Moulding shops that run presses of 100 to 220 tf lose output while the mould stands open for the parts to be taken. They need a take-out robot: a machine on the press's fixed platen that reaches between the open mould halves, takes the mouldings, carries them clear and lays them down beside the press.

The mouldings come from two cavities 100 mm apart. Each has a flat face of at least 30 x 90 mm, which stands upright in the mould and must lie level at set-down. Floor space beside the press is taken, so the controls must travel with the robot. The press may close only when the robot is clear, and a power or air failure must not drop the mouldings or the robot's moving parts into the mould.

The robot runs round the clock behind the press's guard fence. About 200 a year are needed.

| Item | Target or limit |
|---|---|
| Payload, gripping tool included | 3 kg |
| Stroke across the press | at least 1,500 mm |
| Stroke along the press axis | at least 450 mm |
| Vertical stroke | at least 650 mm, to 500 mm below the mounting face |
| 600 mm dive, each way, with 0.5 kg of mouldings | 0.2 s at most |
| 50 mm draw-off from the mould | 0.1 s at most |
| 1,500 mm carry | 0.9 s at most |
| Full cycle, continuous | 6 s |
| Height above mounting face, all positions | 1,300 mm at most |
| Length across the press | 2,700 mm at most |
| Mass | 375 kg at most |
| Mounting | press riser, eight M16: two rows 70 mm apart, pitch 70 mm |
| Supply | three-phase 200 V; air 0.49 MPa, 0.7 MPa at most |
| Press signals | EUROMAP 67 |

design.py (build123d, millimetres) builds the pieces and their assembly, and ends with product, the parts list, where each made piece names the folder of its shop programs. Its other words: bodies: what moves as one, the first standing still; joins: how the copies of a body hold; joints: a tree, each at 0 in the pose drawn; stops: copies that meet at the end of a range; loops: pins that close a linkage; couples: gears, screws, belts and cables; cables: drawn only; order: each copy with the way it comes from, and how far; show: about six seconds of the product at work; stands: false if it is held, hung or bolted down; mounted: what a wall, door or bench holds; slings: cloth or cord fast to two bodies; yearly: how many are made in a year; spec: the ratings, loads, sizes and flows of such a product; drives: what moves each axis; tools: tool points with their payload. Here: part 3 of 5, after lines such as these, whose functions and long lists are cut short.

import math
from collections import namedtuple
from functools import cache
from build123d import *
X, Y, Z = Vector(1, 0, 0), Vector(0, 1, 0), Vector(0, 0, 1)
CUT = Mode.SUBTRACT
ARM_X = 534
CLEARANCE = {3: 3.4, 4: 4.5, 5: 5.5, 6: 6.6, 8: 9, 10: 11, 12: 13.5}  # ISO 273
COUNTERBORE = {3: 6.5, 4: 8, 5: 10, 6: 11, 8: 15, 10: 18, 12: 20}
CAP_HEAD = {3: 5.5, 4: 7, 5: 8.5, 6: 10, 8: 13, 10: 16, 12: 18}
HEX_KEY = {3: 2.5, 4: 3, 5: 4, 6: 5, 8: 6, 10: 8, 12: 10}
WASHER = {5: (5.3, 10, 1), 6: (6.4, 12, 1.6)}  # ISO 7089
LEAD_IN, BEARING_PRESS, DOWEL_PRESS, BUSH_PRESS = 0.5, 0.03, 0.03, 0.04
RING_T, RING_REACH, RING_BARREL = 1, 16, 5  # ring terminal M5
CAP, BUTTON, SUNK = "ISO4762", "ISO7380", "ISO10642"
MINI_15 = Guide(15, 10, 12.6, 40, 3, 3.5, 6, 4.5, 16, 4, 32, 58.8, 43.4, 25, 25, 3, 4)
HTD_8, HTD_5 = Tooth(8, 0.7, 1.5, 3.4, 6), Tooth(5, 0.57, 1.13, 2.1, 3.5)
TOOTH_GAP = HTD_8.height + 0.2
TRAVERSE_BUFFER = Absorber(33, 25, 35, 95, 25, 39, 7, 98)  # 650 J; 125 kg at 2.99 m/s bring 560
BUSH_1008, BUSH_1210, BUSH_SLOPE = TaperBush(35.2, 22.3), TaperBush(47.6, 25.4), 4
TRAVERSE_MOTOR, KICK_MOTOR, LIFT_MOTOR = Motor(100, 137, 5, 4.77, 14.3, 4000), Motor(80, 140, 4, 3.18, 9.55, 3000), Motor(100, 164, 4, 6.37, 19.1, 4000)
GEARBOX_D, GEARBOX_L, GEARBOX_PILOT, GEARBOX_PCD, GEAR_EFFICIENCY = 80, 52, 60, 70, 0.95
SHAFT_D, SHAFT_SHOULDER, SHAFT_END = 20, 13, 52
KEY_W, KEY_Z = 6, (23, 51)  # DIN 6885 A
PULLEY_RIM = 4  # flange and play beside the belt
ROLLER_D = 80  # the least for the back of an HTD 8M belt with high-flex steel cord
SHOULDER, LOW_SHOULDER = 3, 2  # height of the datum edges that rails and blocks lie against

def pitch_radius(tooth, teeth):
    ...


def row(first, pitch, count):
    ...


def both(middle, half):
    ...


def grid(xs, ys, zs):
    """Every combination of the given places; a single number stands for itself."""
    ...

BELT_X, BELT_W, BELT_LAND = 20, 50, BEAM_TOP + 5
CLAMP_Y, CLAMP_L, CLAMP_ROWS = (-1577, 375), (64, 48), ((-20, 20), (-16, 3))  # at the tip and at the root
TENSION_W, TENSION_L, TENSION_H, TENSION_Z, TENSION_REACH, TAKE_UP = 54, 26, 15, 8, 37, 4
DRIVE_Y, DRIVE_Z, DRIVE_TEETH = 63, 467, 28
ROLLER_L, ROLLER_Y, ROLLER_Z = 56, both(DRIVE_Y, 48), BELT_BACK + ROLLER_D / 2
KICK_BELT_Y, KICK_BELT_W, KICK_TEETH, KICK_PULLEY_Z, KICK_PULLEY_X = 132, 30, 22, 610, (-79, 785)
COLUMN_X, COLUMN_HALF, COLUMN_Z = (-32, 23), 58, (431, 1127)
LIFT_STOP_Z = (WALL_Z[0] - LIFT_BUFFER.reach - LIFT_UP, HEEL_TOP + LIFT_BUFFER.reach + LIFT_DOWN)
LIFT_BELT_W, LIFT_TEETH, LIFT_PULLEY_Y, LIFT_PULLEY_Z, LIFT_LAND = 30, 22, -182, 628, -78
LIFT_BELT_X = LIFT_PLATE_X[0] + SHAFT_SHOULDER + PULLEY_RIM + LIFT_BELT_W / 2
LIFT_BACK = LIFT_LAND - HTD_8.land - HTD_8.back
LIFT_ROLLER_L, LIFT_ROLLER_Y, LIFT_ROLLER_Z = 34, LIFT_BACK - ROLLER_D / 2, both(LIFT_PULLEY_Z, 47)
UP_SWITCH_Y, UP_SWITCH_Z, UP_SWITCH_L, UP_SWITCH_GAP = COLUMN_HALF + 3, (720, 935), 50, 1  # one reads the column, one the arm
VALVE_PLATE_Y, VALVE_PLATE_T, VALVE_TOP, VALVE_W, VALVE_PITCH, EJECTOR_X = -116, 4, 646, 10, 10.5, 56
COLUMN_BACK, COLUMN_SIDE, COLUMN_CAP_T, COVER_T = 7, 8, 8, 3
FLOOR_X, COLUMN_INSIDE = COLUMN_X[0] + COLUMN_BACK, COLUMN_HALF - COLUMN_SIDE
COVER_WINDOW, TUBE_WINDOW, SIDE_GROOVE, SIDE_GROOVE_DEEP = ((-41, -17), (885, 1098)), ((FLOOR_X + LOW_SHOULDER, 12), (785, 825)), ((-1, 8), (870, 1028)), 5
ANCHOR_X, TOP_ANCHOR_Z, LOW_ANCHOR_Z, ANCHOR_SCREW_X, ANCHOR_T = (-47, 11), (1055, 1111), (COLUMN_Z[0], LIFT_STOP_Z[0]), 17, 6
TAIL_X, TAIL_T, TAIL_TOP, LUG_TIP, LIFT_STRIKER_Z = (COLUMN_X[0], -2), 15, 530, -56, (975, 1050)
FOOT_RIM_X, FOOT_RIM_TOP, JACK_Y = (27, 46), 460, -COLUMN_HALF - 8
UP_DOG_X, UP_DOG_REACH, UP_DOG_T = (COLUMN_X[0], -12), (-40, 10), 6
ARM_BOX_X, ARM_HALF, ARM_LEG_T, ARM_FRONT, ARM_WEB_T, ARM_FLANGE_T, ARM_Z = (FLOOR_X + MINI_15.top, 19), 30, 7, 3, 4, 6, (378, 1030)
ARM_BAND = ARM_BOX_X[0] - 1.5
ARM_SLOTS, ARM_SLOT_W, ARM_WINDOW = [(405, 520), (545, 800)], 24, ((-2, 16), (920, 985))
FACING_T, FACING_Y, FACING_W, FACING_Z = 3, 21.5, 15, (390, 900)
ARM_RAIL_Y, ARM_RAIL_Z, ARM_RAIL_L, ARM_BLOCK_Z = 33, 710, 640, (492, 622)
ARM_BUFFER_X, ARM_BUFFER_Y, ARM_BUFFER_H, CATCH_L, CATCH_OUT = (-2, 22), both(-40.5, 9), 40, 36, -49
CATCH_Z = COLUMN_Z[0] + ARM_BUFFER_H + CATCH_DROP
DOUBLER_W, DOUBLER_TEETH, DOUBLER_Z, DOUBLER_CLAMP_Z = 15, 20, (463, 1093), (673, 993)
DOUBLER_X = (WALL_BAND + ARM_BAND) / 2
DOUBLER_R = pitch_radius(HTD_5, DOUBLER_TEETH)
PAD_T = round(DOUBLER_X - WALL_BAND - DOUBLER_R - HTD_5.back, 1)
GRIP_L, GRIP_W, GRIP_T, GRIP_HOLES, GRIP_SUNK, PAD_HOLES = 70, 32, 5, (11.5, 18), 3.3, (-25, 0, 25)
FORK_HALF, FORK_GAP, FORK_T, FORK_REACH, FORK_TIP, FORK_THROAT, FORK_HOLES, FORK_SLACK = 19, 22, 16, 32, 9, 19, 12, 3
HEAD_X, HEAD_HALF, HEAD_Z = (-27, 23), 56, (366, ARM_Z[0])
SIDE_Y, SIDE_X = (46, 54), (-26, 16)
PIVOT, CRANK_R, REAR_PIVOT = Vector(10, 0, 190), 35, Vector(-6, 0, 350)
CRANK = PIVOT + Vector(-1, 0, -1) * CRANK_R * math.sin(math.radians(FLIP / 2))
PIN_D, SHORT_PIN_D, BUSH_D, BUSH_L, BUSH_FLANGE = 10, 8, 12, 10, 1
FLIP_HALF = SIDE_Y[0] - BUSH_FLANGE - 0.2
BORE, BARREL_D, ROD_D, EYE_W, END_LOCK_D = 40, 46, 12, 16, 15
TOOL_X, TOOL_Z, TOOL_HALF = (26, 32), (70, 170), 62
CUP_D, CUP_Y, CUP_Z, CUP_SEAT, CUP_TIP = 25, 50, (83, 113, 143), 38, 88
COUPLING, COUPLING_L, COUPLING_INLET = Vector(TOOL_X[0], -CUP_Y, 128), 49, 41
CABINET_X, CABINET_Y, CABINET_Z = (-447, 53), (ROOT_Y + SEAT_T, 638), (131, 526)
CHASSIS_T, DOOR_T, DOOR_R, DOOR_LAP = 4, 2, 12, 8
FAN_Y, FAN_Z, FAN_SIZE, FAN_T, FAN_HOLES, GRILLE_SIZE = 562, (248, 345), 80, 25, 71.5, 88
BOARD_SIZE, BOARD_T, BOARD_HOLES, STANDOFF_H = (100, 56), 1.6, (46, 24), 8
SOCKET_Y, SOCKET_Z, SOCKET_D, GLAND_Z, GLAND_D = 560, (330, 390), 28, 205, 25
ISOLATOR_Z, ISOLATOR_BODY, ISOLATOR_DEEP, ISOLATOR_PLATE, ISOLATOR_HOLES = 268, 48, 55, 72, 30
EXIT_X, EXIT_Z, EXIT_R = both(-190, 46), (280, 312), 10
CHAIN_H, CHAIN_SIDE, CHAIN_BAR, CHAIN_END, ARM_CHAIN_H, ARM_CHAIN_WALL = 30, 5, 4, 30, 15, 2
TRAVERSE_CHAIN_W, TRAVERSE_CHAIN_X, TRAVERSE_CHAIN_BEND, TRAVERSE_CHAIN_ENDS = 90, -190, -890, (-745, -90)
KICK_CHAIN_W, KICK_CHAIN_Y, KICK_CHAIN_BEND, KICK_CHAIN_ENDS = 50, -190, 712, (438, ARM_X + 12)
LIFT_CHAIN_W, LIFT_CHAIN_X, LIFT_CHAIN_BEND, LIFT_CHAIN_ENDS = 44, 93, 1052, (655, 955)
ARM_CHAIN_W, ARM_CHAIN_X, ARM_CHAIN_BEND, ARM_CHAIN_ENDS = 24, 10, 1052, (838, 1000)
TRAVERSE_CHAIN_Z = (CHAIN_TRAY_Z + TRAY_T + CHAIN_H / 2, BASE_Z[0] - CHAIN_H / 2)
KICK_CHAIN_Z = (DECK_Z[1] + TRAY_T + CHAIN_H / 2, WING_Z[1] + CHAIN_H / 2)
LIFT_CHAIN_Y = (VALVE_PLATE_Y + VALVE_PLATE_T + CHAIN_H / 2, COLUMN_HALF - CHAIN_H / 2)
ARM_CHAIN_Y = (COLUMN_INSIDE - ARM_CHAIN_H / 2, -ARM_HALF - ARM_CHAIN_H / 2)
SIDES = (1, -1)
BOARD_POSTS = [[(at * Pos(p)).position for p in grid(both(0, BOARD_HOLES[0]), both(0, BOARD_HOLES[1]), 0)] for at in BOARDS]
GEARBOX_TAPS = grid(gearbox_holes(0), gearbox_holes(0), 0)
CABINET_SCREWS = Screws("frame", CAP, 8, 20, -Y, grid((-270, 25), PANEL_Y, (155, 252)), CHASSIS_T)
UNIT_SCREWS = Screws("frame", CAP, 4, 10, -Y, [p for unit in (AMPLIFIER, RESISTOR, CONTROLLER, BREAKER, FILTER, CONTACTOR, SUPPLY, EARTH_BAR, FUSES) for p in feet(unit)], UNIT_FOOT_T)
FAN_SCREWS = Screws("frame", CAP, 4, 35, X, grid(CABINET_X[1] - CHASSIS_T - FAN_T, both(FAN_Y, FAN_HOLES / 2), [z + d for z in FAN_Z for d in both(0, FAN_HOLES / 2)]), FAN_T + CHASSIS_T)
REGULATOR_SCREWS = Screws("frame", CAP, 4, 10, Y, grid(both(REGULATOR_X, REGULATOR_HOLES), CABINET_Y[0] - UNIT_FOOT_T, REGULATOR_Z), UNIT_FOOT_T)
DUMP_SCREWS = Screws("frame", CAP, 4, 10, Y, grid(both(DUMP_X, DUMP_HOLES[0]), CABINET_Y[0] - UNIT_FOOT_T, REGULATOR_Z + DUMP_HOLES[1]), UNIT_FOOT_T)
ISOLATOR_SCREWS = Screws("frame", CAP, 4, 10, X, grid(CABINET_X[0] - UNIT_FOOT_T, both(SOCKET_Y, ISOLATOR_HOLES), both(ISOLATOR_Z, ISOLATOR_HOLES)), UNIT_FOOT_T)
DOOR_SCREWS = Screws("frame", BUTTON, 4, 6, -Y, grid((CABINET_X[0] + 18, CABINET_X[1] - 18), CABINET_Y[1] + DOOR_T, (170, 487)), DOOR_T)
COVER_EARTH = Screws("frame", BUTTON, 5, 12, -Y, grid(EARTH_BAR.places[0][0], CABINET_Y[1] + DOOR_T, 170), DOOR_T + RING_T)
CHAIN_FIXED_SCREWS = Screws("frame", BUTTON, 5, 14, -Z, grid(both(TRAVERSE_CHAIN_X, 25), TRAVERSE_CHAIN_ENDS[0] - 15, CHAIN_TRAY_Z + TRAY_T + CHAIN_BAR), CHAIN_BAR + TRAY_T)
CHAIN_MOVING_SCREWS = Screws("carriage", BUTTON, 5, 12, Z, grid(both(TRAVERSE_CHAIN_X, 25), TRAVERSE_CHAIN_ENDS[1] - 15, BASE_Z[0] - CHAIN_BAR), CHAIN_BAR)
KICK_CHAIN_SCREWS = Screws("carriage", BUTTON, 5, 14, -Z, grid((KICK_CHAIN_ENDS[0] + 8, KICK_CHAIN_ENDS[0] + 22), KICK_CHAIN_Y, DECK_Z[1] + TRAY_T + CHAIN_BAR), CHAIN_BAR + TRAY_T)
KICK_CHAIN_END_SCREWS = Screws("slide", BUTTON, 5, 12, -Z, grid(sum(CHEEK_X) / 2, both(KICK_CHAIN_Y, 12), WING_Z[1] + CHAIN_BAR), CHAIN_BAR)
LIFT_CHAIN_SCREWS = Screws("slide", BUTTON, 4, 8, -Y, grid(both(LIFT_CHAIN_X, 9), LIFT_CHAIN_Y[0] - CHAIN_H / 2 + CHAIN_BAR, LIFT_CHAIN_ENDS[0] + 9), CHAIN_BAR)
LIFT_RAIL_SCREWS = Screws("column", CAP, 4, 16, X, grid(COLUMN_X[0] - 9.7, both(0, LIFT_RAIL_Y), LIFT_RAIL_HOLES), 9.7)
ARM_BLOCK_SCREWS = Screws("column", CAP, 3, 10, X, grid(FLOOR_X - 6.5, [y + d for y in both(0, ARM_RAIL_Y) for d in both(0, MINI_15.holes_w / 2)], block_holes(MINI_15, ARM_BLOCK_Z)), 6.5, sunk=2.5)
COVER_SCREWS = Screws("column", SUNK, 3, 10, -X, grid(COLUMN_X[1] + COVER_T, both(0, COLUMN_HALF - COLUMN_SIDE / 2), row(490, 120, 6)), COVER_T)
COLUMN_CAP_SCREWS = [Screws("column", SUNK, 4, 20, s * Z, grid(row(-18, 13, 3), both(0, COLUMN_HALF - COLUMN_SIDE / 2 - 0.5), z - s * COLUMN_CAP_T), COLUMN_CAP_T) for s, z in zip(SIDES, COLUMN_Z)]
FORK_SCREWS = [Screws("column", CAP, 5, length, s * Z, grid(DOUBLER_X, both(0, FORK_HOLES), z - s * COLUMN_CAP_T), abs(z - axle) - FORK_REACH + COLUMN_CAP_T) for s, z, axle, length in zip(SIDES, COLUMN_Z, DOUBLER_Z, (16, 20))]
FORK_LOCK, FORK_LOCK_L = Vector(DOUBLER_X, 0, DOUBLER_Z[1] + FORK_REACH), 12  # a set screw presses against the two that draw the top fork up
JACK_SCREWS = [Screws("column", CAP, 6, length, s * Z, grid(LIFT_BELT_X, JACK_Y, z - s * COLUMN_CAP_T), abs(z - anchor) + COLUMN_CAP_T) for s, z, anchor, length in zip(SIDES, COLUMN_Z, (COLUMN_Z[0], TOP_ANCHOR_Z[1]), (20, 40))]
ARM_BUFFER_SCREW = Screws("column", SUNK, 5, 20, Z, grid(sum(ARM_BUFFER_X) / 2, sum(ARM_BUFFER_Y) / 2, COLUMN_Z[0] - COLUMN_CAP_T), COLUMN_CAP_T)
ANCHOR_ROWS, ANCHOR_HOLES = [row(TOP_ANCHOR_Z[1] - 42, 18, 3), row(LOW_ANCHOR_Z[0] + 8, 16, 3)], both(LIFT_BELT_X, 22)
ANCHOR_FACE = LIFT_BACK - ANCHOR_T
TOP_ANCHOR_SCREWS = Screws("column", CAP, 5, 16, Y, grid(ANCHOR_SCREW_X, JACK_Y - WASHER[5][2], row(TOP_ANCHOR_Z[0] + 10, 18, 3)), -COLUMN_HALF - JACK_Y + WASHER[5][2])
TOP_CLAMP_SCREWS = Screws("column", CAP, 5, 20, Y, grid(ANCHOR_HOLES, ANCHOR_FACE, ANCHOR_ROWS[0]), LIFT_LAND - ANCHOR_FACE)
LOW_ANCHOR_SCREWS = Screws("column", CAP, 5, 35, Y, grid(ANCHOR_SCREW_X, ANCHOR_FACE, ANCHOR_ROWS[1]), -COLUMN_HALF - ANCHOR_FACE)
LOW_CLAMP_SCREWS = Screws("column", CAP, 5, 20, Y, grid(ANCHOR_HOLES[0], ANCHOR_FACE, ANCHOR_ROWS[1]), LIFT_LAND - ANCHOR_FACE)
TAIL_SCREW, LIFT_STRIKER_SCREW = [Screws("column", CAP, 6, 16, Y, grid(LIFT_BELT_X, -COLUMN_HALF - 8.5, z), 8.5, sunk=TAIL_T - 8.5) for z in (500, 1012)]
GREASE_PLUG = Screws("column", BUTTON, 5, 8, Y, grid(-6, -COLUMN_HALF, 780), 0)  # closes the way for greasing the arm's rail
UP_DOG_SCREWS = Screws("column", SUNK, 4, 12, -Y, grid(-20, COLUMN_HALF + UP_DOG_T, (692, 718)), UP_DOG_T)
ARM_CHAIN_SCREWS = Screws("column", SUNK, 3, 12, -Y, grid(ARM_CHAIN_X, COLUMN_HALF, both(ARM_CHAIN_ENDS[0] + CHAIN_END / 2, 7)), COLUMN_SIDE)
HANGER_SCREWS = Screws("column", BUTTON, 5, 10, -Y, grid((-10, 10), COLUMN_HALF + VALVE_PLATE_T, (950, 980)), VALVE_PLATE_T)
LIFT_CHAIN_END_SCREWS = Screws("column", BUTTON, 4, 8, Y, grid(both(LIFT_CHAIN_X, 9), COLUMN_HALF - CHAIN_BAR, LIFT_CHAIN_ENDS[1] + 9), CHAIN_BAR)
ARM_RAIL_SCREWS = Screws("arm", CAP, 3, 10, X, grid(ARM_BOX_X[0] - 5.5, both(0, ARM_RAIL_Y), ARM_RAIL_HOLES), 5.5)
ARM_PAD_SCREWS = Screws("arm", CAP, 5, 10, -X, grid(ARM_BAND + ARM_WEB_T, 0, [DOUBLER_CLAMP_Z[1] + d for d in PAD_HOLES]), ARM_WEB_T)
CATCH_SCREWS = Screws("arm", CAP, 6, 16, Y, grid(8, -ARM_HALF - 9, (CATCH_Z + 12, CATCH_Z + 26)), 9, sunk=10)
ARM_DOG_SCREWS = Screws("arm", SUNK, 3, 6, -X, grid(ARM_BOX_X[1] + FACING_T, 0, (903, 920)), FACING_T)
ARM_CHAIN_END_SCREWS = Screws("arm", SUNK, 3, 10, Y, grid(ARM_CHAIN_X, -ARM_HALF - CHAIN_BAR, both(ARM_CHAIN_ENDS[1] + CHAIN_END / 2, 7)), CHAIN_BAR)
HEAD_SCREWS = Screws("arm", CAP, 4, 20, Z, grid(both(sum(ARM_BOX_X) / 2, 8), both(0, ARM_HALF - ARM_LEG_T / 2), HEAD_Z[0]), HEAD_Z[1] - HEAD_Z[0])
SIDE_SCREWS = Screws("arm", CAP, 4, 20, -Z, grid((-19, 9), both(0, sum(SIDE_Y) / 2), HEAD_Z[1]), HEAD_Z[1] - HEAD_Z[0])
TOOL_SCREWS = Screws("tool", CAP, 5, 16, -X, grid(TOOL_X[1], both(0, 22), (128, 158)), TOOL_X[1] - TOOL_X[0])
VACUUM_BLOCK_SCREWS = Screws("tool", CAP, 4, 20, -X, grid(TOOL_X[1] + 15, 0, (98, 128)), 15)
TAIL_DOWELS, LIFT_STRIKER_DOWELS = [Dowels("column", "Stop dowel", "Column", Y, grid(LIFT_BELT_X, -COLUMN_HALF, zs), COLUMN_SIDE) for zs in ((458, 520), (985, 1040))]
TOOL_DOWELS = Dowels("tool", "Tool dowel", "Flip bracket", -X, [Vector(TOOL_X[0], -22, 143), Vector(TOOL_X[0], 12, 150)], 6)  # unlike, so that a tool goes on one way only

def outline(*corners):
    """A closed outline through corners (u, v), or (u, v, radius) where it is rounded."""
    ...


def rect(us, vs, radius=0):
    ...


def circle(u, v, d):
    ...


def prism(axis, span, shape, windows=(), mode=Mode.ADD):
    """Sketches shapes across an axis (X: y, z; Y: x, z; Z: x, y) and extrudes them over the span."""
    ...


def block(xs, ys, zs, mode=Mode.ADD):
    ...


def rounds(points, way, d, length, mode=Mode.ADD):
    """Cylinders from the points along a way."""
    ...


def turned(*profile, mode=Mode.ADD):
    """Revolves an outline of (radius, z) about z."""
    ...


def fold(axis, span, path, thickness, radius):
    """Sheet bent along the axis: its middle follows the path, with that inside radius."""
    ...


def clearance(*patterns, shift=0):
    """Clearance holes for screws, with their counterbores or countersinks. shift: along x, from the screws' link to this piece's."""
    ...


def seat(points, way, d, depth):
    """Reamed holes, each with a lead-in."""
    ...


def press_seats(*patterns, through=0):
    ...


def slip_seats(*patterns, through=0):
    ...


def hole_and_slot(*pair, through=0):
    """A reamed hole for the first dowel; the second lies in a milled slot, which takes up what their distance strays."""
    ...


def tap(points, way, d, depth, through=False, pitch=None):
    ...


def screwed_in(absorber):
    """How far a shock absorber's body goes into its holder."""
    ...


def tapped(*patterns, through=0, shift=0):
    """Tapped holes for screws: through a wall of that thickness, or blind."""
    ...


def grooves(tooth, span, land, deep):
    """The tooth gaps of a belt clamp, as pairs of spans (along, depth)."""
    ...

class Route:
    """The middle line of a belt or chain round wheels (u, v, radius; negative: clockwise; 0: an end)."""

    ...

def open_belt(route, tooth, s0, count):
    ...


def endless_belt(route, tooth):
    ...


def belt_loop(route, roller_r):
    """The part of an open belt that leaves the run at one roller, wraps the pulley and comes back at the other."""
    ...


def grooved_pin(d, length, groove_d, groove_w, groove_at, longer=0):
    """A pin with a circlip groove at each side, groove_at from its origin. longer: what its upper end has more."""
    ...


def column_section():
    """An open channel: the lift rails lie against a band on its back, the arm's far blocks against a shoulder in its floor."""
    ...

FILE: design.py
def fork_notch(axle, out, slack):
    """Guides a fork at the column's end, clears its pin and idler, and has a step that its cheeks rest on."""
    half = [(FORK_HALF + 0.1, 60), (FORK_HALF + 0.1, 8), (FORK_HALF + 4, 8, 3.2), (FORK_HALF + 4, -FORK_TIP - slack, 3.2), (FORK_GAP / 2 + 0.5, -FORK_TIP - slack), (FORK_GAP / 2 + 0.5, -24, 3.2)]
    return outline(*[(y, axle + out * z, *r) for y, z, *r in half + [(-y, *rest) for y, *rest in half[::-1]]])


def make_column():
    with BuildPart() as part:
        prism(Z, COLUMN_Z, *column_section())
        prism(X, (COLUMN_X[0] - LOW_SHOULDER, FLOOR_X), [fork_notch(DOUBLER_Z[0], -1, 0), fork_notch(DOUBLER_Z[1], 1, FORK_SLACK)], mode=CUT)
        prism(Y, (COLUMN_INSIDE, COLUMN_HALF), rect(*TUBE_WINDOW, 6), mode=CUT)  # the way in for the tubes
        prism(Y, (-COLUMN_HALF, SIDE_GROOVE_DEEP - COLUMN_HALF), rect(*SIDE_GROOVE, 4.5), mode=CUT)
        clearance(ARM_BLOCK_SCREWS, ARM_CHAIN_SCREWS)
        tapped(LIFT_RAIL_SCREWS, through=COLUMN_BACK)
        tapped(TOP_ANCHOR_SCREWS, LOW_ANCHOR_SCREWS, TAIL_SCREW, LIFT_STRIKER_SCREW, GREASE_PLUG, UP_DOG_SCREWS, HANGER_SCREWS, through=COLUMN_SIDE)
        tapped(*COLUMN_CAP_SCREWS, COVER_SCREWS)
        press_seats(TAIL_DOWELS, LIFT_STRIKER_DOWELS, through=COLUMN_SIDE)
    return part.part


def make_column_cover():
    with BuildPart() as part:
        prism(X, (COLUMN_X[1], COLUMN_X[1] + COVER_T), rect(both(0, COLUMN_HALF), COLUMN_Z), [rect(*COVER_WINDOW, 8)])
        clearance(COVER_SCREWS)
        tap([(COLUMN_X[1], 0, UP_SWITCH_Z[1])], X, 8, COVER_T, True)  # M8 x 1 for an arm-up switch
    return part.part


def column_end(front, far):
    """The outline of the column's end plates, with a tongue for the idler's fork and an ear for the screw that takes the lift belt's pull."""
    back, near, tongue = COLUMN_X[0], -COLUMN_HALF - 1, DOUBLER_X - FORK_T / 2 - 2
    (left, right), tip = both(LIFT_BELT_X, 8), JACK_Y - 8
    return outline((back, near, 2), (left, near, 5), (left, tip, 4), (right, tip, 4), (right, near, 5), (front, near, 2), (front, far, 2), (back, far, 2), (back, FORK_HALF, 5), (tongue, FORK_HALF, 3), (tongue, -FORK_HALF, 3), (back, -FORK_HALF, 5))


def make_column_cap():
    with BuildPart() as part:
        prism(Z, (COLUMN_Z[1], COLUMN_Z[1] + COLUMN_CAP_T), column_end(COLUMN_X[1] + COVER_T, COLUMN_HALF + 1))
        clearance(COLUMN_CAP_SCREWS[1], FORK_SCREWS[1], JACK_SCREWS[1])
        tap([(FORK_LOCK.X, FORK_LOCK.Y, COLUMN_Z[1])], Z, 5, COLUMN_CAP_T, True)
    return part.part


def make_column_foot():
    low, wide, narrow, flange = COLUMN_Z[0] - COLUMN_CAP_T, ARM_RAIL_Y + MINI_15.width / 2 + 2, ARM_HALF + 2, ARM_BOX_X[0] + ARM_FLANGE_T + 2
    half = [(ARM_BOX_X[0] - MINI_15.height - 2, wide, 4.5), (flange, wide, 4.5), (flange, narrow, 1), (ARM_BOX_X[1] + FACING_T + 2, narrow, 4.5)]
    with BuildPart() as part:
        prism(Z, (low, FOOT_RIM_TOP), column_end(FOOT_RIM_X[1], COLUMN_HALF + 6), [outline(*half, *[(x, -y, r) for x, y, r in half[::-1]])])
        block((DOUBLER_X - FORK_T, FOOT_RIM_X[0]), both(0, 80), (COLUMN_Z[0], FOOT_RIM_TOP), CUT)
        clearance(COLUMN_CAP_SCREWS[0], FORK_SCREWS[0], JACK_SCREWS[0], ARM_BUFFER_SCREW)
    return part.part


def make_idler_fork():
    with BuildPart() as part:
        block(both(0, FORK_T / 2), both(0, FORK_HALF), (-FORK_TIP, FORK_REACH))
        prism(X, both(0, FORK_T / 2), rect(both(0, FORK_GAP / 2), both(0, FORK_THROAT), 3.2), mode=CUT)
        seat([(0, FORK_HALF, 0)], -Y, SHORT_PIN_D, 2 * FORK_HALF)
        tap(grid(0, both(0, FORK_HOLES), FORK_REACH), -Z, 5, 11)
    return part.part

def lift_teeth(span, left):
    """Tooth gaps for the lift belt, with the land cleared at both sides of it."""
    prism(X, (left, ANCHOR_X[1]), [rect(depth, along) for along, depth in grooves(HTD_8, span, LIFT_LAND, 1)], mode=CUT)
    prism(Y, (LIFT_LAND, LIFT_LAND + TOOTH_GAP), [rect(across, span) for across in zip((left, ANCHOR_X[1]), both(LIFT_BELT_X, LIFT_BELT_W / 2 + 1))], mode=CUT)


def make_top_anchor():
    """Slotted: the jack screw draws it up to tension the lift belt."""
    (left, right), r = ANCHOR_X, CLEARANCE[5] / 2
    with BuildPart() as part:
        prism(Z, TOP_ANCHOR_Z, outline((left, -COLUMN_HALF), (left, LIFT_LAND), (right, LIFT_LAND), (right, JACK_Y), (COLUMN_X[1], JACK_Y), (COLUMN_X[1], -COLUMN_HALF)))
        lift_teeth(TOP_ANCHOR_Z, left)
        prism(Y, (JACK_Y, -COLUMN_HALF), [rect(both(p.X, r), both(p.Z, r + TAKE_UP), r) for p in TOP_ANCHOR_SCREWS.points], mode=CUT)
        tap([(LIFT_BELT_X, JACK_Y, TOP_ANCHOR_Z[1])], -Z, 6, 18 + TAKE_UP)
        tapped(TOP_CLAMP_SCREWS, through=-COLUMN_HALF - LIFT_LAND)
    return part.part


def make_top_clamp():
    with BuildPart() as part:
        prism(Y, (ANCHOR_FACE, LIFT_BACK), rect(ANCHOR_X, (TOP_ANCHOR_Z[0] + HTD_8.pitch, TOP_ANCHOR_Z[1]), 2))
        clearance(TOP_CLAMP_SCREWS)
    return part.part


def make_low_anchor():
    """Its lug meets the lower shock absorber; two dowels take the blow."""
    right = ANCHOR_X[1]
    with BuildPart() as part:
        prism(Z, LOW_ANCHOR_Z, outline((LUG_TIP, -COLUMN_HALF), (LUG_TIP, LIFT_LAND), (right, LIFT_LAND), (right, LIFT_BACK), (COLUMN_X[1], LIFT_BACK), (COLUMN_X[1], -COLUMN_HALF)))
        lift_teeth(LOW_ANCHOR_Z, LUG_TIP)
        tail = [(TAIL_X[0] - 6.5, LOW_ANCHOR_Z[1]), (TAIL_X[0], LOW_ANCHOR_Z[1], 6.5), (TAIL_X[0], TAIL_TOP, 3), (TAIL_X[1], TAIL_TOP, 3), (TAIL_X[1], LOW_ANCHOR_Z[1], 6.5), (TAIL_X[1] + 6.5, LOW_ANCHOR_Z[1])]
        prism(Y, (-COLUMN_HALF - TAIL_T, -COLUMN_HALF), outline(*tail, (tail[-1][0], LOW_ANCHOR_Z[1] - 1), (tail[0][0], LOW_ANCHOR_Z[1] - 1)))
        clearance(LOW_ANCHOR_SCREWS, TAIL_SCREW)
        tapped(JACK_SCREWS[0])
        tapped(LOW_CLAMP_SCREWS, through=-COLUMN_HALF - LIFT_LAND)
        slip_seats(TAIL_DOWELS)
    return part.part


def make_low_clamp():
    (low, step, top), left, front = (COLUMN_Z[0] - 7, FOOT_RIM_TOP, LOW_ANCHOR_Z[1]), ANCHOR_HOLES[0] - 6, FOOT_RIM_X[1] - 2
    with BuildPart() as part:
        prism(Y, (ANCHOR_FACE, LIFT_BACK), outline((left, low, 3), (front, low, 3), (front, step, 3), (COLUMN_X[1], step, 3), (COLUMN_X[1], top, 3), (left, top, 3)))
        clearance(LOW_ANCHOR_SCREWS, LOW_CLAMP_SCREWS)
    return part.part


def make_lift_striker():  # meets the upper shock absorber
    (left, right), (low, top) = TAIL_X, LIFT_STRIKER_Z
    with BuildPart() as part:
        prism(Y, (-COLUMN_HALF - TAIL_T, -COLUMN_HALF), outline((left, low, 3), (right, low, 3), (right, top, 3), (LUG_TIP, top, 3), (LUG_TIP, LIFT_STOP_Z[1]), (left, LIFT_STOP_Z[1], 6.5)))
        clearance(LIFT_STRIKER_SCREW)
        slip_seats(LIFT_STRIKER_DOWELS, through=TAIL_T)
    return part.part


def make_arm_up_dog():  # before its switch while the column is at its top
    with BuildPart() as part:
        prism(Y, (COLUMN_HALF, COLUMN_HALF + UP_DOG_T), rect(UP_DOG_X, [UP_SWITCH_Z[0] + d for d in UP_DOG_REACH], 2))
        clearance(UP_DOG_SCREWS)
    return part.part


def make_chain_hanger():
    with BuildPart() as part:
        prism(Y, (COLUMN_HALF, COLUMN_HALF + VALVE_PLATE_T), outline((-20, 938, 4), (40, 938, 10), (70, 952, 10), (116, 952, 4), (116, 992, 4), (-20, 992, 4)))
        clearance(HANGER_SCREWS)
        tapped(LIFT_CHAIN_END_SCREWS, through=VALVE_PLATE_T)
    return part.part


# ---- Arm


def arm_section():
    """A box of two legs and two webs; the rails lie on the flanges of its back, against a band."""
    (back, front), (band, tip), flange = ARM_BOX_X, both(ARM_RAIL_Y, MINI_15.width / 2), ARM_BOX_X[0] + ARM_FLANGE_T
    half = [(ARM_BAND, band), (back, band), (back, tip), (flange, tip, 1), (flange, ARM_HALF, 1), (front, ARM_HALF, 1)]
    return outline(*half, *[(x, -y, *r) for x, y, *r in half[::-1]]), [rect((ARM_BAND + ARM_WEB_T, front - ARM_FRONT), both(0, ARM_HALF - ARM_LEG_T), 1)]


def make_arm():
    with BuildPart() as part:
        prism(Z, ARM_Z, *arm_section())
        prism(X, (ARM_BAND, ARM_BOX_X[1]), [rect(both(0, ARM_SLOT_W / 2), span, ARM_SLOT_W / 2) for span in ARM_SLOTS], mode=CUT)
        prism(Y, (-ARM_HALF, 1 + ARM_LEG_T - ARM_HALF), rect(*ARM_WINDOW, 6), mode=CUT)  # the way in for the tubes
        clearance(ARM_PAD_SCREWS)
        rounds([(ARM_BOX_X[1], p.Y, p.Z) for p in ARM_PAD_SCREWS.points], -X, 9.5, ARM_FRONT, CUT)  # for the driver
        tapped(ARM_RAIL_SCREWS, through=ARM_FLANGE_T)
        tapped(CATCH_SCREWS, ARM_CHAIN_END_SCREWS, through=ARM_LEG_T)
        tapped(ARM_DOG_SCREWS, through=ARM_FRONT)
        tapped(HEAD_SCREWS)
    return part.part


def make_arm_facing():
    """A CFRP strip on the arm's front, where bending strains it most."""
    with BuildPart() as part:
        block((ARM_BOX_X[1], ARM_BOX_X[1] + FACING_T), both(0, FACING_W / 2), FACING_Z)
    return part.part


def make_arm_catch():  # lands on the buffer in the column's foot if the doubling belt is opened or parts
    with BuildPart() as part:
        block((ARM_BUFFER_X[0], ARM_BOX_X[1] - 1), (CATCH_OUT, -ARM_HALF), (CATCH_Z, CATCH_Z + CATCH_L))
        clearance(CATCH_SCREWS)
    return part.part


def make_arm_dog():  # before its switch while the arm is drawn into the column
    with BuildPart() as part:
        prism(X, (ARM_BOX_X[1], ARM_BOX_X[1] + FACING_T), rect(both(0, 7), [UP_SWITCH_Z[1] + d for d in UP_DOG_REACH], 2))
        clearance(ARM_DOG_SCREWS)
    return part.part


def grip_holes():
    return grid(both(0, GRIP_HOLES[1]), both(0, GRIP_HOLES[0]), 0)


def make_belt_pad():  # screwed to its grip on the belt first, then to slide or arm
    with BuildPart() as part:
        block(both(0, GRIP_L / 2), both(0, GRIP_W / 2), (0, PAD_T))
        rounds(grip_holes(), Z, CLEARANCE[3], PAD_T, CUT)
        rounds(grip_holes(), Z, COUNTERBORE[3], GRIP_SUNK, CUT)
        tap(grid(PAD_HOLES, 0, 0), Z, 5, PAD_T, True)
    return part.part


def make_belt_grip():  # toothed for the doubling belt
    with BuildPart() as part:
        block(both(0, GRIP_L / 2), both(0, GRIP_W / 2), (0, GRIP_T))
        gaps = grooves(HTD_5, both(0, GRIP_L / 2), 0, 1)
        prism(Z, gaps[0][1], [rect(along, both(0, (DOUBLER_W + HTD_5.groove) / 2), HTD_5.groove / 2) for along, _ in gaps], mode=CUT)
        tap(grip_holes(), Z, 3, GRIP_T, True)
    return part.part


# ---- Wrist and tool


def make_wrist_head():
    with BuildPart() as part:
        prism(Z, HEAD_Z, rect(HEAD_X, both(0, HEAD_HALF), 3), [rect((3, ARM_BOX_X[1] - ARM_FRONT), both(0, 22), 4.5)])
        clearance(HEAD_SCREWS, SIDE_SCREWS)
    return part.part


def make_wrist_side():
    (left, right), t = SIDE_X, SIDE_Y[1] - SIDE_Y[0]
    truss = [[(-19, 336), (-19, 300), (9, 336)], [(9, 324), (-17, 291), (9, 262)], [(-19, 281), (-19, 240), (7, 252)]]
    with BuildPart() as part:
        ear = [(PIVOT.X - 16, PIVOT.Z + 2, 3.5), (left, PIVOT.Z + 2, 4), (left, PIVOT.Z - 12, 4)]  # guards the vacuum tube
        edge = outline((left, HEAD_Z[0]), (left, 222, 30), *ear, (PIVOT.X - 9, PIVOT.Z - 14, 12), (PIVOT.X + 14, PIVOT.Z - 14, 12), (PIVOT.X + 14, PIVOT.Z + 14, 12), (right, 222, 20), (right, HEAD_Z[0]))
        prism(Y, both(0, t / 2), edge, [outline(*[(*p, 3.5) for p in window]) for window in truss])
        seat([p - Y * t / 2 for p in (PIVOT, REAR_PIVOT)], Y, PIN_D, t)
        tap([(p.X, 0, HEAD_Z[0]) for p in SIDE_SCREWS.points[::2]], -Z, 4, 10)
    return part.part


def make_flip_bracket():
    """Hub, crank ears and the tool's face: 4 x M5 and two dowels."""
    half, face, pad = FLIP_HALF, TOOL_X[0], TOOL_X[0] - 12
    hub, gap = both(PIVOT.Z, 12), EYE_W / 2 + 0.5
    with BuildPart() as part:
        prism(X, (pad, face), outline((-half, hub[1]), (-half, hub[0]), (-31, hub[0], 9), (-31, 118, 6), (31, 118, 6), (31, hub[0], 9), (half, hub[0]), (half, hub[1])))
        side = [(half, hub[1]), (half, hub[0]), (FORK_HALF, hub[0], 6.5), (FORK_HALF, CRANK.Z - 9), (gap, CRANK.Z - 9), (gap, hub[0], 6.5)]
        prism(X, (PIVOT.X - 12, pad), outline(*side, *[(-y, *rest) for y, *rest in side[::-1]]))
        for s in SIDES:
            block((CRANK.X - 9, pad), (s * gap, s * FORK_HALF), (CRANK.Z - 9, hub[0]))
            seat([PIVOT + Y * s * half], -s * Y, BUSH_D, BUSH_L)
        rounds([PIVOT - Y * half], Y, PIN_D + 1, 2 * half, CUT)
        seat([CRANK - Y * FORK_HALF], Y, SHORT_PIN_D, 2 * FORK_HALF)
        tapped(TOOL_SCREWS, through=12)
        press_seats(TOOL_DOWELS)
    return part.part


def make_wrist_pin():
    with BuildPart() as part:
        grooved_pin(PIN_D - 0.03, 2 * SIDE_Y[1] + 7, 8, 1.05, SIDE_Y[1] + 0.1)  # DIN 6799 8
    return part.part


def make_short_pin():
    with BuildPart() as part:
        grooved_pin(SHORT_PIN_D - 0.03, 2 * FORK_HALF + 6, 6, 0.75, FORK_HALF + 0.1)  # DIN 6799 6
    return part.part


def make_pin_sleeve():  # centres the cylinder
    length = SIDE_Y[0] - EYE_W / 2 - 0.3
    with BuildPart() as part:
        turned((PIN_D / 2 + 0.1, 0), (6.7, 0), (7, 0.3), (7, length - 0.3), (6.7, length), (PIN_D / 2 + 0.1, length))
    return part.part


def make_tool_plate():
    (low, top), half = TOOL_Z, TOOL_HALF
    with BuildPart() as part:
        windows = [rect((s * 13, s * 39), (low + 9, 116), 5) for s in SIDES]
        edge = [(half, low, 8), (half, 156, 8), (38, 156, 6), (31, top, 5)]
        prism(X, TOOL_X, outline(*edge, *[(-y, z, r) for y, z, r in edge[::-1]]), windows)
        clearance(TOOL_SCREWS)
        hole_and_slot(TOOL_DOWELS, through=TOOL_X[1] - TOOL_X[0])
        tapped(VACUUM_BLOCK_SCREWS, through=TOOL_X[1] - TOOL_X[0])
        tap([*grid(TOOL_X[0], both(0, CUP_Y), CUP_Z), COUPLING], X, 8, TOOL_X[1] - TOOL_X[0], True)
    return part.part


# ---- Cabinet


def make_cabinet_chassis():
    t = CHASSIS_T
    left, right, back, front = CABINET_X[0] + t / 2, CABINET_X[1] - t / 2, CABINET_Y[0] + t / 2, CABINET_Y[1] - t / 2
    corner = DOOR_R / 2
    with BuildPart() as part:
        fold(Z, CABINET_Z, [(left + 27, front), (left, front), (left, back), (right, back), (right, front), (right - 27, front)], t, t)
        prism(X, CABINET_X, [rect((CABINET_Y[1] - DOOR_R, CABINET_Y[1]), (z, z + s * 2 * corner)) for s, z in zip(SIDES, CABINET_Z)], mode=CUT)  # room for the cover's bends
        prism(X, both(right, t), [circle(FAN_Y, z, FAN_SIZE - 4) for z in FAN_Z], mode=CUT)
        inlets = [circle(SOCKET_Y, z, SOCKET_D) for z in SOCKET_Z] + [circle(SOCKET_Y, GLAND_Z, GLAND_D + 0.2), rect(both(SOCKET_Y, ISOLATOR_BODY / 2 + 1), both(ISOLATOR_Z, ISOLATOR_BODY / 2 + 1), 2)]
        prism(X, both(left, t), inlets + [rect((450, 600), both(z, 3), 3) for z in row(440, 14, 5)], mode=CUT)  # sockets, mains, main switch and air outlet
        prism(Y, both(back, t), rect(EXIT_X, EXIT_Z, EXIT_R), mode=CUT)  # cables leave for the tray
        clearance(CABINET_SCREWS, FAN_SCREWS)
        tapped(UNIT_SCREWS, REGULATOR_SCREWS, DUMP_SCREWS, ISOLATOR_SCREWS, DOOR_SCREWS, through=t)
        tap([p - Y * STANDOFF_H for p in BOARD_POSTS[0]], -Y, 3, t, True)
    return part.part


def make_cabinet_cover():
    front, low, top = CABINET_Y[1] + DOOR_T / 2, CABINET_Z[0] - DOOR_T / 2 - 0.5, CABINET_Z[1] + DOOR_T / 2
    with BuildPart() as part:
        fold(X, (CABINET_X[0] - DOOR_LAP, CABINET_X[1] + DOOR_LAP), [(CABINET_Y[0] + 1, low), (front, low), (front, top), (CABINET_Y[0] + 1, top)], DOOR_T, DOOR_R)
        clearance(DOOR_SCREWS, COVER_EARTH)
    return part.part


def make_io_board():
    with BuildPart() as part:
        prism(Z, (0, BOARD_T), rect(both(0, BOARD_SIZE[0] / 2), both(0, BOARD_SIZE[1] / 2)))
        rounds(grid(both(0, BOARD_HOLES[0]), both(0, BOARD_HOLES[1]), 0), Z, 3.2, BOARD_T, CUT)
    return part.part


# ---- Bought pieces: screws, pins and rings


def hexagon(across):
    return outline(*[(across / math.sqrt(3) * math.cos(math.radians(a)), across / math.sqrt(3) * math.sin(math.radians(a))) for a in range(0, 360, 60)])


def ring(bore, outside, span, mode=Mode.ADD):
    prism(Z, span, circle(0, 0, outside), [circle(0, 0, bore)], mode)


@cache
def screw(kind, d, length):
    if kind == CAP:
        top, head = d, [(CAP_HEAD[d] / 2, 0), (CAP_HEAD[d] / 2, 0.9 * d), (CAP_HEAD[d] / 2 - 0.1 * d, d)]
    elif kind == BUTTON:
        top, head = 0.55 * d, [(0.95 * d, 0), (0.95 * d, 0.08 * d), (0.86 * d, 0.22 * d), (0.38 * d, 0.55 * d)]
    else:
        top, head = 0, [(1.12 * d, 0)]
    with BuildPart() as part:
        turned((0, -length), (d / 2 - 0.4, -length), (d / 2, 0.4 - length), (d / 2, -0.62 * d if kind == SUNK else 0), *head, (0, top))
        prism(Z, (top - (0.55 if kind == CAP else 0.4) * d, top), hexagon(HEX_KEY[d] if kind == CAP else 0.6 * d), mode=CUT)
    return part.part


def nut(d, across, height):
    with BuildPart() as part:
        prism(Z, (0, height), hexagon(across), [circle(0, 0, d)])
    return part.part


def make_lock_nut():
    """ISO 7040 M5."""
    with BuildPart() as part:
        prism(Z, (0, 4.7), hexagon(8), [circle(0, 0, 5)])
        ring(5, 7.5, (4.7, 6.2))
    return part.part


def washer(bore, outside, thickness):
    with BuildPart() as part:
        ring(bore, outside, (0, thickness))
    return part.part


def dowel(d, length):
    with BuildPart() as part:
        Cylinder(d / 2, length, align=(Align.CENTER, Align.CENTER, Align.MIN))
        chamfer(part.edges().filter_by(GeomType.CIRCLE), d / 10)
    return part.part


def circlip(groove):
    """DIN 471, as it sits in its groove."""
    with BuildPart() as part:
        prism(Z, (0, 1), circle(0, 0.4, groove + 3.6))
        prism(Z, (0, 1), rect(both(0, 4.4), (-groove / 2 - 2.6, 0), 1))
        prism(Z, (0, 1), [circle(x, -groove / 2 - 1, 1.7) for x in both(0, 3)] + [circle(0, 0, groove)], mode=CUT)
        block(both(0, 1.4), (-groove, 0), (0, 1), CUT)
    return part.part


def e_clip(groove, thickness):
    """DIN 6799."""
    with BuildPart() as part:
        ring(groove, 2 * groove, (0, thickness))
        prism(Z, (0, thickness), outline((0, -0.42 * groove), (0.4 * groove, -0.42 * groove), (groove, -0.46 * groove), (groove, 0.46 * groove), (0.4 * groove, 0.42 * groove), (0, 0.42 * groove)), mode=CUT)
    return part.part


def inner_ring(bearing):
    return washer(bearing.bore, bearing.race, bearing.width)


def outer_ring(bearing):
    return washer(bearing.race + 0.4, bearing.outside, bearing.width)


def make_key():
    """As it lies in the gearbox's shaft."""
    with BuildPart() as part:
        prism(X, (SHAFT_D / 2 - 3.5, SHAFT_D / 2 + 2.5), rect(both(0, KEY_W / 2), KEY_Z, KEY_W / 2))
    return part.part


def make_set_screw():
    with BuildPart() as part:
        turned((0, -FORK_LOCK_L), (1.9, -FORK_LOCK_L), (2.5, 0.6 - FORK_LOCK_L), (2.5, 0), (0, 0))
        prism(Z, (-3, 0), hexagon(2.5), mode=CUT)
    return part.part


def shock_absorber(size):
    """Hydraulic, with its lock nut on the holder's face at z = 0; the end of its body is the hard stop."""
    r, end, cap = size.thread / 2, size.reach - size.nose, size.reach - size.nose + size.stroke
    with BuildPart() as part:
        turned((0, -screwed_in(size)), (r - 1, -screwed_in(size)), (r, 1 - screwed_in(size)), (r, end - 1), (r - 1, end), (0.15 * size.thread, end), (0.15 * size.thread, cap), (size.cap / 2, cap), (size.cap / 2, size.reach, 1), (0, size.reach))
        prism(Z, (0, size.nut_t), circle(0, 0, size.nut) if size is TRAVERSE_BUFFER else hexagon(size.nut))
    return part.part


def make_arm_buffer():
    with BuildPart() as part:
        prism(Z, (COLUMN_Z[0], COLUMN_Z[0] + ARM_BUFFER_H), rect(ARM_BUFFER_X, ARM_BUFFER_Y, 3))
        rounds(beyond(ARM_BUFFER_SCREW, COLUMN_CAP_T), Z, ARM_BUFFER_SCREW.d, 13, CUT)
    return part.part


def make_bush():
    with BuildPart() as part:
        ring(PIN_D + 0.03, BUSH_D + BUSH_PRESS, (BUSH_FLANGE - BUSH_L, 0))
        ring(PIN_D + 0.03, 18, (0, BUSH_FLANGE))
    return part.part


def make_ring_terminal():
    """Its barrel points along x."""
    with BuildPart() as part:
        ring(*WASHER[5][:2], (0, RING_T))
        block((4, 9), both(0, 2), (0, RING_T))
        rounds([(RING_REACH, 0, RING_BARREL / 2 + 0.2)], -X, RING_BARREL, 8)
    return part.part


def make_standoff():
    with BuildPart() as part:
        prism(Z, (0, STANDOFF_H), hexagon(5.5))
        rounds([(0, 0, 0)], -Z, 3, 6)
        rounds([(0, 0, STANDOFF_H)], -Z, 3, 6, CUT)
    return part.part


# ---- Bought pieces: guides


def rail_section(guide, play=0):
    w, n, h = guide.width / 2 + play, guide.waist / 2 + play, guide.height
    half = [(w, -play), (w, 0.45 * h), (n, 0.58 * h), (n, 0.68 * h), (w, 0.8 * h), (w, 0.95 * h + play), (w - 0.05 * h, h + play)]
    return outline(*half, *[(-y, z) for y, z in half[::-1]])


def rail(guide, length, holes):
    points = grid(row(-(len(holes) - 1) * guide.pitch / 2, guide.pitch, len(holes)), 0, guide.height)
    with BuildPart() as part:
        prism(X, both(0, length / 2), rail_section(guide))
        rounds(points, -Z, guide.hole, guide.height, CUT)
        rounds(points, -Z, guide.head, guide.sink, CUT)
    return part.part


def block_taps(guide):
    return grid(both(0, guide.holes_l / 2), both(0, guide.holes_w / 2), guide.top)


def ball_block(guide):
    with BuildPart() as part:
        prism(X, both(0, guide.steel_l / 2), rect(both(0, guide.block_w / 2), (guide.gap, guide.top), 0.6))
        prism(X, both(0, guide.block_l / 2), rect(both(0, guide.block_w / 2 - 0.7), (guide.gap + 0.3, guide.top - 0.7), 1.5))  # end caps with wipers
        prism(X, both(0, guide.block_l / 2), rail_section(guide, 0.1), mode=CUT)
        rounds(block_taps(guide), -Z, guide.thread, guide.deep, CUT)
    return part.part


# ---- Bought pieces: servo gearmotors, about the output shaft, with the mounting face at z = 0


def square(size, corner):
    a, b = size / 2, size / 2 - corner
    return outline((a, -b), (a, b), (b, a), (-b, a), (-a, b), (-a, -b), (-b, -a), (b, -a))


def gearbox(motor):
    spigot = (GEARBOX_PILOT - 0.03) / 2  # h7
    with BuildPart() as part:
        turned((0, -GEARBOX_L), (GEARBOX_D / 2, -GEARBOX_L), (GEARBOX_D / 2, -1), (GEARBOX_D / 2 - 1, 0), (spigot, 0), (spigot, 2.5), (spigot - LEAD_IN, 3), (0, 3))
        prism(Z, (-GEARBOX_L, 16 - GEARBOX_L), square(motor.flange + 2, 6))
        turned((0, -GEARBOX_L), (9.6, -GEARBOX_L), (9.6, -34), (28.1, -34), (28.1, -14), (12.6, -14), (12.6, 3), (0, 3), mode=CUT)
        rounds(GEARBOX_TAPS, -Z, 6, 12, CUT)
    return part.part


def make_output_shaft():
    """With the planet carrier."""
    with BuildPart() as part:
        turned((0, -33.9), (28, -33.9), (28, -14.1), (12.5, -14.1), (12.5, SHAFT_SHOULDER), (SHAFT_D / 2, SHAFT_SHOULDER), (SHAFT_D / 2, SHAFT_END - 1), (SHAFT_D / 2 - 1, SHAFT_END), (0, SHAFT_END))
        prism(X, (SHAFT_D / 2 - 3.5, SHAFT_D), rect(both(0, KEY_W / 2), KEY_Z, KEY_W / 2), mode=CUT)
    return part.part


def motor_plugs(motor):
    """Where the power cable leaves, along z, and the encoder and brake cables, toward x. The lift's power plug is turned toward its gearbox."""
    socket, rear = -GEARBOX_L - 0.44 * motor.length, Vector(motor.flange / 2 + 8, 0, -GEARBOX_L - motor.length + 18)
    return Vector(motor.flange / 2 + 44, 0, socket + (24 if motor is LIFT_MOTOR else -24)), rear + Y * 20, rear - Y * 20


def motor_case(motor):
    front, back, size = -GEARBOX_L, -GEARBOX_L - motor.length, motor.flange
    (power, encoder, brake), socket = motor_plugs(motor), front - 0.44 * motor.length
    with BuildPart() as part:
        prism(Z, (front - 10, front), square(size, 6))
        prism(Z, (back + 34, front), square(size - 4, 0.17 * size))
        prism(Z, (back + 34, back + 44), square(size, 0.14 * size))
        turned((0, back), (0.4 * size, back, 5), (0.4 * size, back + 34), (0, back + 34))  # brake and encoder
        prism(X, (0, size / 2 + 12), rect(both(0, 17), both(socket, 17), 3))
        rounds([(0, 0, socket)], X, 28, power.X + 4)
        prism(Y, both(0, 14), rect(both(power.X, 15), (power.Z, socket + math.copysign(16, socket - power.Z)), 9))
        prism(X, (0, encoder.X), [rect(both(p.Y, 10), both(p.Z, 11), 4) for p in ((encoder, brake) if motor is LIFT_MOTOR else (encoder,))])
        turned((0, back + 8), (5.1, back + 8), (5.1, back + 46), (0.27 * size, back + 46), (0.27 * size, front - 14), (9.6, front - 14), (9.6, front), (0, front), mode=CUT)
    return part.part


def rotor(motor):
    """With the sun wheel."""
    front, back, r = -GEARBOX_L, -GEARBOX_L - motor.length, 0.27 * motor.flange - 0.5
    with BuildPart() as part:
        turned((0, back + 8.1), (5, back + 8.1), (5, back + 46.1), (r, back + 46.1), (r, front - 14.1), (9.5, front - 14.1), (9.5, -34.4), (0, -34.4))
    return part.part


# ---- Bought pieces: pulleys and belts


def toothed_wheel(tooth, teeth, span, rim):
    """Teeth between two flanges; the tip of one tooth lies on x."""
    r, half = pitch_radius(tooth, teeth) - tooth.land, [(0.23, 1.07), (0.38, 0.68), (0.41, 0)]
    spots = [(math.tau * (k + 0.5 + along) / teeth, r - deep * tooth.height) for k in range(teeth) for along, deep in [(-a, d) for a, d in half[::-1]] + half]
    prism(Z, span, outline(*[(radius * math.cos(a), radius * math.sin(a)) for a, radius in spots]))
    for end, s in zip(span, SIDES):
        rounds([(0, 0, end)], s * Z, 2 * round(r + 0.9 * tooth.height), rim)


def taper(bush):
    """The side of a taper bush, as (radius, z); its wide end lies at the key's."""
    return [(bush.d / 2 - bush.length * math.tan(math.radians(BUSH_SLOPE)), KEY_Z[1] - bush.length), (bush.d / 2, KEY_Z[1])]


def pulley(teeth, width, bush):
    end, (narrow, wide) = SHAFT_SHOULDER + width + 2 * PULLEY_RIM, taper(bush)
    with BuildPart() as part:
        toothed_wheel(HTD_8, teeth, (SHAFT_SHOULDER, end), PULLEY_RIM - 1)
        turned((0, SHAFT_SHOULDER), (narrow[0], SHAFT_SHOULDER), narrow, wide, (wide[0], end + 1), (0, end + 1), mode=CUT)
    return part.part


def taper_bush(bush):
    """Slit; its two set screws draw it into the pulley, so that it clamps shaft and hub."""
    narrow, wide = taper(bush)
    with BuildPart() as part:
        turned((SHAFT_D / 2, narrow[1]), narrow, wide, (SHAFT_D / 2, wide[1]))
        block((0, SHAFT_D / 2 + 2.8), both(0, KEY_W / 2), (narrow[1], wide[1]), CUT)
        block((-bush.d, 0), both(0, 0.75), (narrow[1], wide[1]), CUT)
        rounds(grid(0, both(0, wide[0] - 3.5), wide[1]), -Z, 3.5, 4, CUT)  # the screws' sockets
    return part.part


def idler_hub(d, length, band, play=0, mode=Mode.ADD):
    half = [(d / 2 + 2 + play, band + play), (d / 2 + play, band + play), (d / 2 + play, length / 2), (0, length / 2)]
    turned(*half, *[(r, -z) for r, z in half[::-1]], mode=mode)


def idler_rim(tooth, teeth, width, bore):
    with BuildPart() as part:
        toothed_wheel(tooth, teeth, both(0, width / 2 + 2.5), 1.5)
        idler_hub(bore + 6, 2 * width, width / 2, 0.05, CUT)
    return part.part


def idler_sleeve(width, bore, length):
    with BuildPart() as part:
        idler_hub(bore + 6, length - 0.1, width / 2)
        rounds([(0, 0, -length)], Z, bore, 2 * length, CUT)
    return part.part


def belt(axis, middle, width, *shape):
    with BuildPart() as part:
        prism(axis, both(middle, width / 2), *shape)
    return part.part


def omega(pulley_at, teeth, rollers, ends):
    r = -ROLLER_D / 2 - HTD_8.back
    return belt_loop(Route((*ends[0], 0), (*rollers[0], r), (*pulley_at, pitch_radius(HTD_8, teeth)), (*rollers[1], r), (*ends[1], 0)), -r)


def make_traverse_belt():
    line, ends = BELT_LAND + HTD_8.land, (CLAMP_Y[1] + CLAMP_L[1] / 2, CLAMP_Y[0] - CLAMP_L[0] / 2)
    return belt(X, BELT_X, BELT_W, open_belt(Route(*[(y, line, 0) for y in ends]), HTD_8, 0, round((ends[0] - ends[1]) / HTD_8.pitch)))


def make_traverse_loop():
    line = BELT_LAND + HTD_8.land
    return belt(X, BELT_X, BELT_W, omega((DRIVE_Y, DRIVE_Z), DRIVE_TEETH, [(y, ROLLER_Z) for y in ROLLER_Y[::-1]], [(y, line) for y in both(DRIVE_Y, -100)]))


def make_lift_belt():
    line, ends = LIFT_LAND - HTD_8.land, (TOP_ANCHOR_Z[1], LOW_ANCHOR_Z[0])
    return belt(X, LIFT_BELT_X, LIFT_BELT_W, open_belt(Route(*[(line, z, 0) for z in ends]), HTD_8, 0, round((ends[0] - ends[1]) / HTD_8.pitch)))


def make_lift_loop():
    line = LIFT_LAND - HTD_8.land
    return belt(X, LIFT_BELT_X, LIFT_BELT_W, omega((LIFT_PULLEY_Y, LIFT_PULLEY_Z), LIFT_TEETH, [(LIFT_ROLLER_Y, z) for z in LIFT_ROLLER_Z[::-1]], [(line, z) for z in both(LIFT_PULLEY_Z, -100)]))


def make_kick_belt():
    return belt(Y, KICK_BELT_Y, KICK_BELT_W, *endless_belt(Route(*[(x, KICK_PULLEY_Z, pitch_radius(HTD_8, KICK_TEETH)) for x in KICK_PULLEY_X[::-1]], closed=True), HTD_8))


def make_doubling_belt():
    return belt(Y, 0, DOUBLER_W, *endless_belt(Route(*[(DOUBLER_X, z, DOUBLER_R) for z in DOUBLER_Z], closed=True), HTD_5))

# ---- Bought pieces: cable chains


def chain(axis, middle, width, route, link, plates, *screws, height=CHAIN_H, side=CHAIN_SIDE, bar=CHAIN_BAR):
    """Links with two side walls and a bar at each edge. plates: the edge (1: left of the route) that is screwed down at each end."""
    half, count = height / 2, round((route.length - 2 * CHAIN_END) / link)
    joints = row(CHAIN_END, (route.length - 2 * CHAIN_END) / count, count + 1)
    edge = lambda s, depth: (s * (half - depth), s * half)
    bars = [route.band(edge(s, bar), a + bar, b - bar) for a, b in zip(joints, joints[1:]) for s in SIDES]
    bars += [route.band(edge(plates[0], CHAIN_BAR), 0, CHAIN_END - 1), route.band(edge(plates[1], CHAIN_BAR), route.length - CHAIN_END + 1, route.length)]
    gaps = [route.band((s * 0.4 * half, s * (half + 1)), j - 0.8, j + 0.8) for j in joints for s in SIDES]
    with BuildPart() as part:
        for s in SIDES:
            prism(axis, both(middle + s * (width - side) / 2, side / 2), route.band(both(0, half), 0, route.length))
        prism(axis, both(middle, width / 2), gaps, mode=CUT)
        prism(axis, both(middle, width / 2 - side), bars)
        for pattern, shift in screws:
            clearance(pattern, shift=shift)
    return part.part


def make_traverse_chain():
    (low, high), (fixed, moving) = TRAVERSE_CHAIN_Z, TRAVERSE_CHAIN_ENDS
    route = Route((fixed, low, 0), (TRAVERSE_CHAIN_BEND, (low + high) / 2, (low - high) / 2), (moving, high, 0))
    return chain(X, TRAVERSE_CHAIN_X, TRAVERSE_CHAIN_W, route, 46, (1, 1), (CHAIN_FIXED_SCREWS, 0), (CHAIN_MOVING_SCREWS, 0))


def make_kick_chain():
    (low, high), (fixed, moving) = KICK_CHAIN_Z, KICK_CHAIN_ENDS
    route = Route((fixed, low, 0), (KICK_CHAIN_BEND, (low + high) / 2, (high - low) / 2), (moving, high, 0))
    return chain(Y, KICK_CHAIN_Y, KICK_CHAIN_W, route, 40, (-1, 1), (KICK_CHAIN_SCREWS, 0), (KICK_CHAIN_END_SCREWS, ARM_X))


def make_lift_chain():
    (near, far), (fixed, moving) = LIFT_CHAIN_Y, LIFT_CHAIN_ENDS
    route = Route((near, fixed, 0), ((near + far) / 2, LIFT_CHAIN_BEND, (near - far) / 2), (far, moving, 0))
    return chain(X, LIFT_CHAIN_X, LIFT_CHAIN_W, route, 40, (1, 1), (LIFT_CHAIN_SCREWS, 0), (LIFT_CHAIN_END_SCREWS, 0))


def make_arm_chain():  # inside the column; its fixed end has two threaded inserts
    (far, near), (fixed, moving) = ARM_CHAIN_Y, ARM_CHAIN_ENDS
    route = Route((far, fixed, 0), ((near + far) / 2, ARM_CHAIN_BEND, (far - near) / 2), (near, moving, 0))
    with BuildPart() as part:
        add(chain(X, ARM_CHAIN_X, ARM_CHAIN_W, route, 20, (-1, 1), (ARM_CHAIN_END_SCREWS, 0), height=ARM_CHAIN_H, side=ARM_CHAIN_WALL, bar=ARM_CHAIN_WALL))
        tapped(ARM_CHAIN_SCREWS, through=CHAIN_BAR)
    return part.part
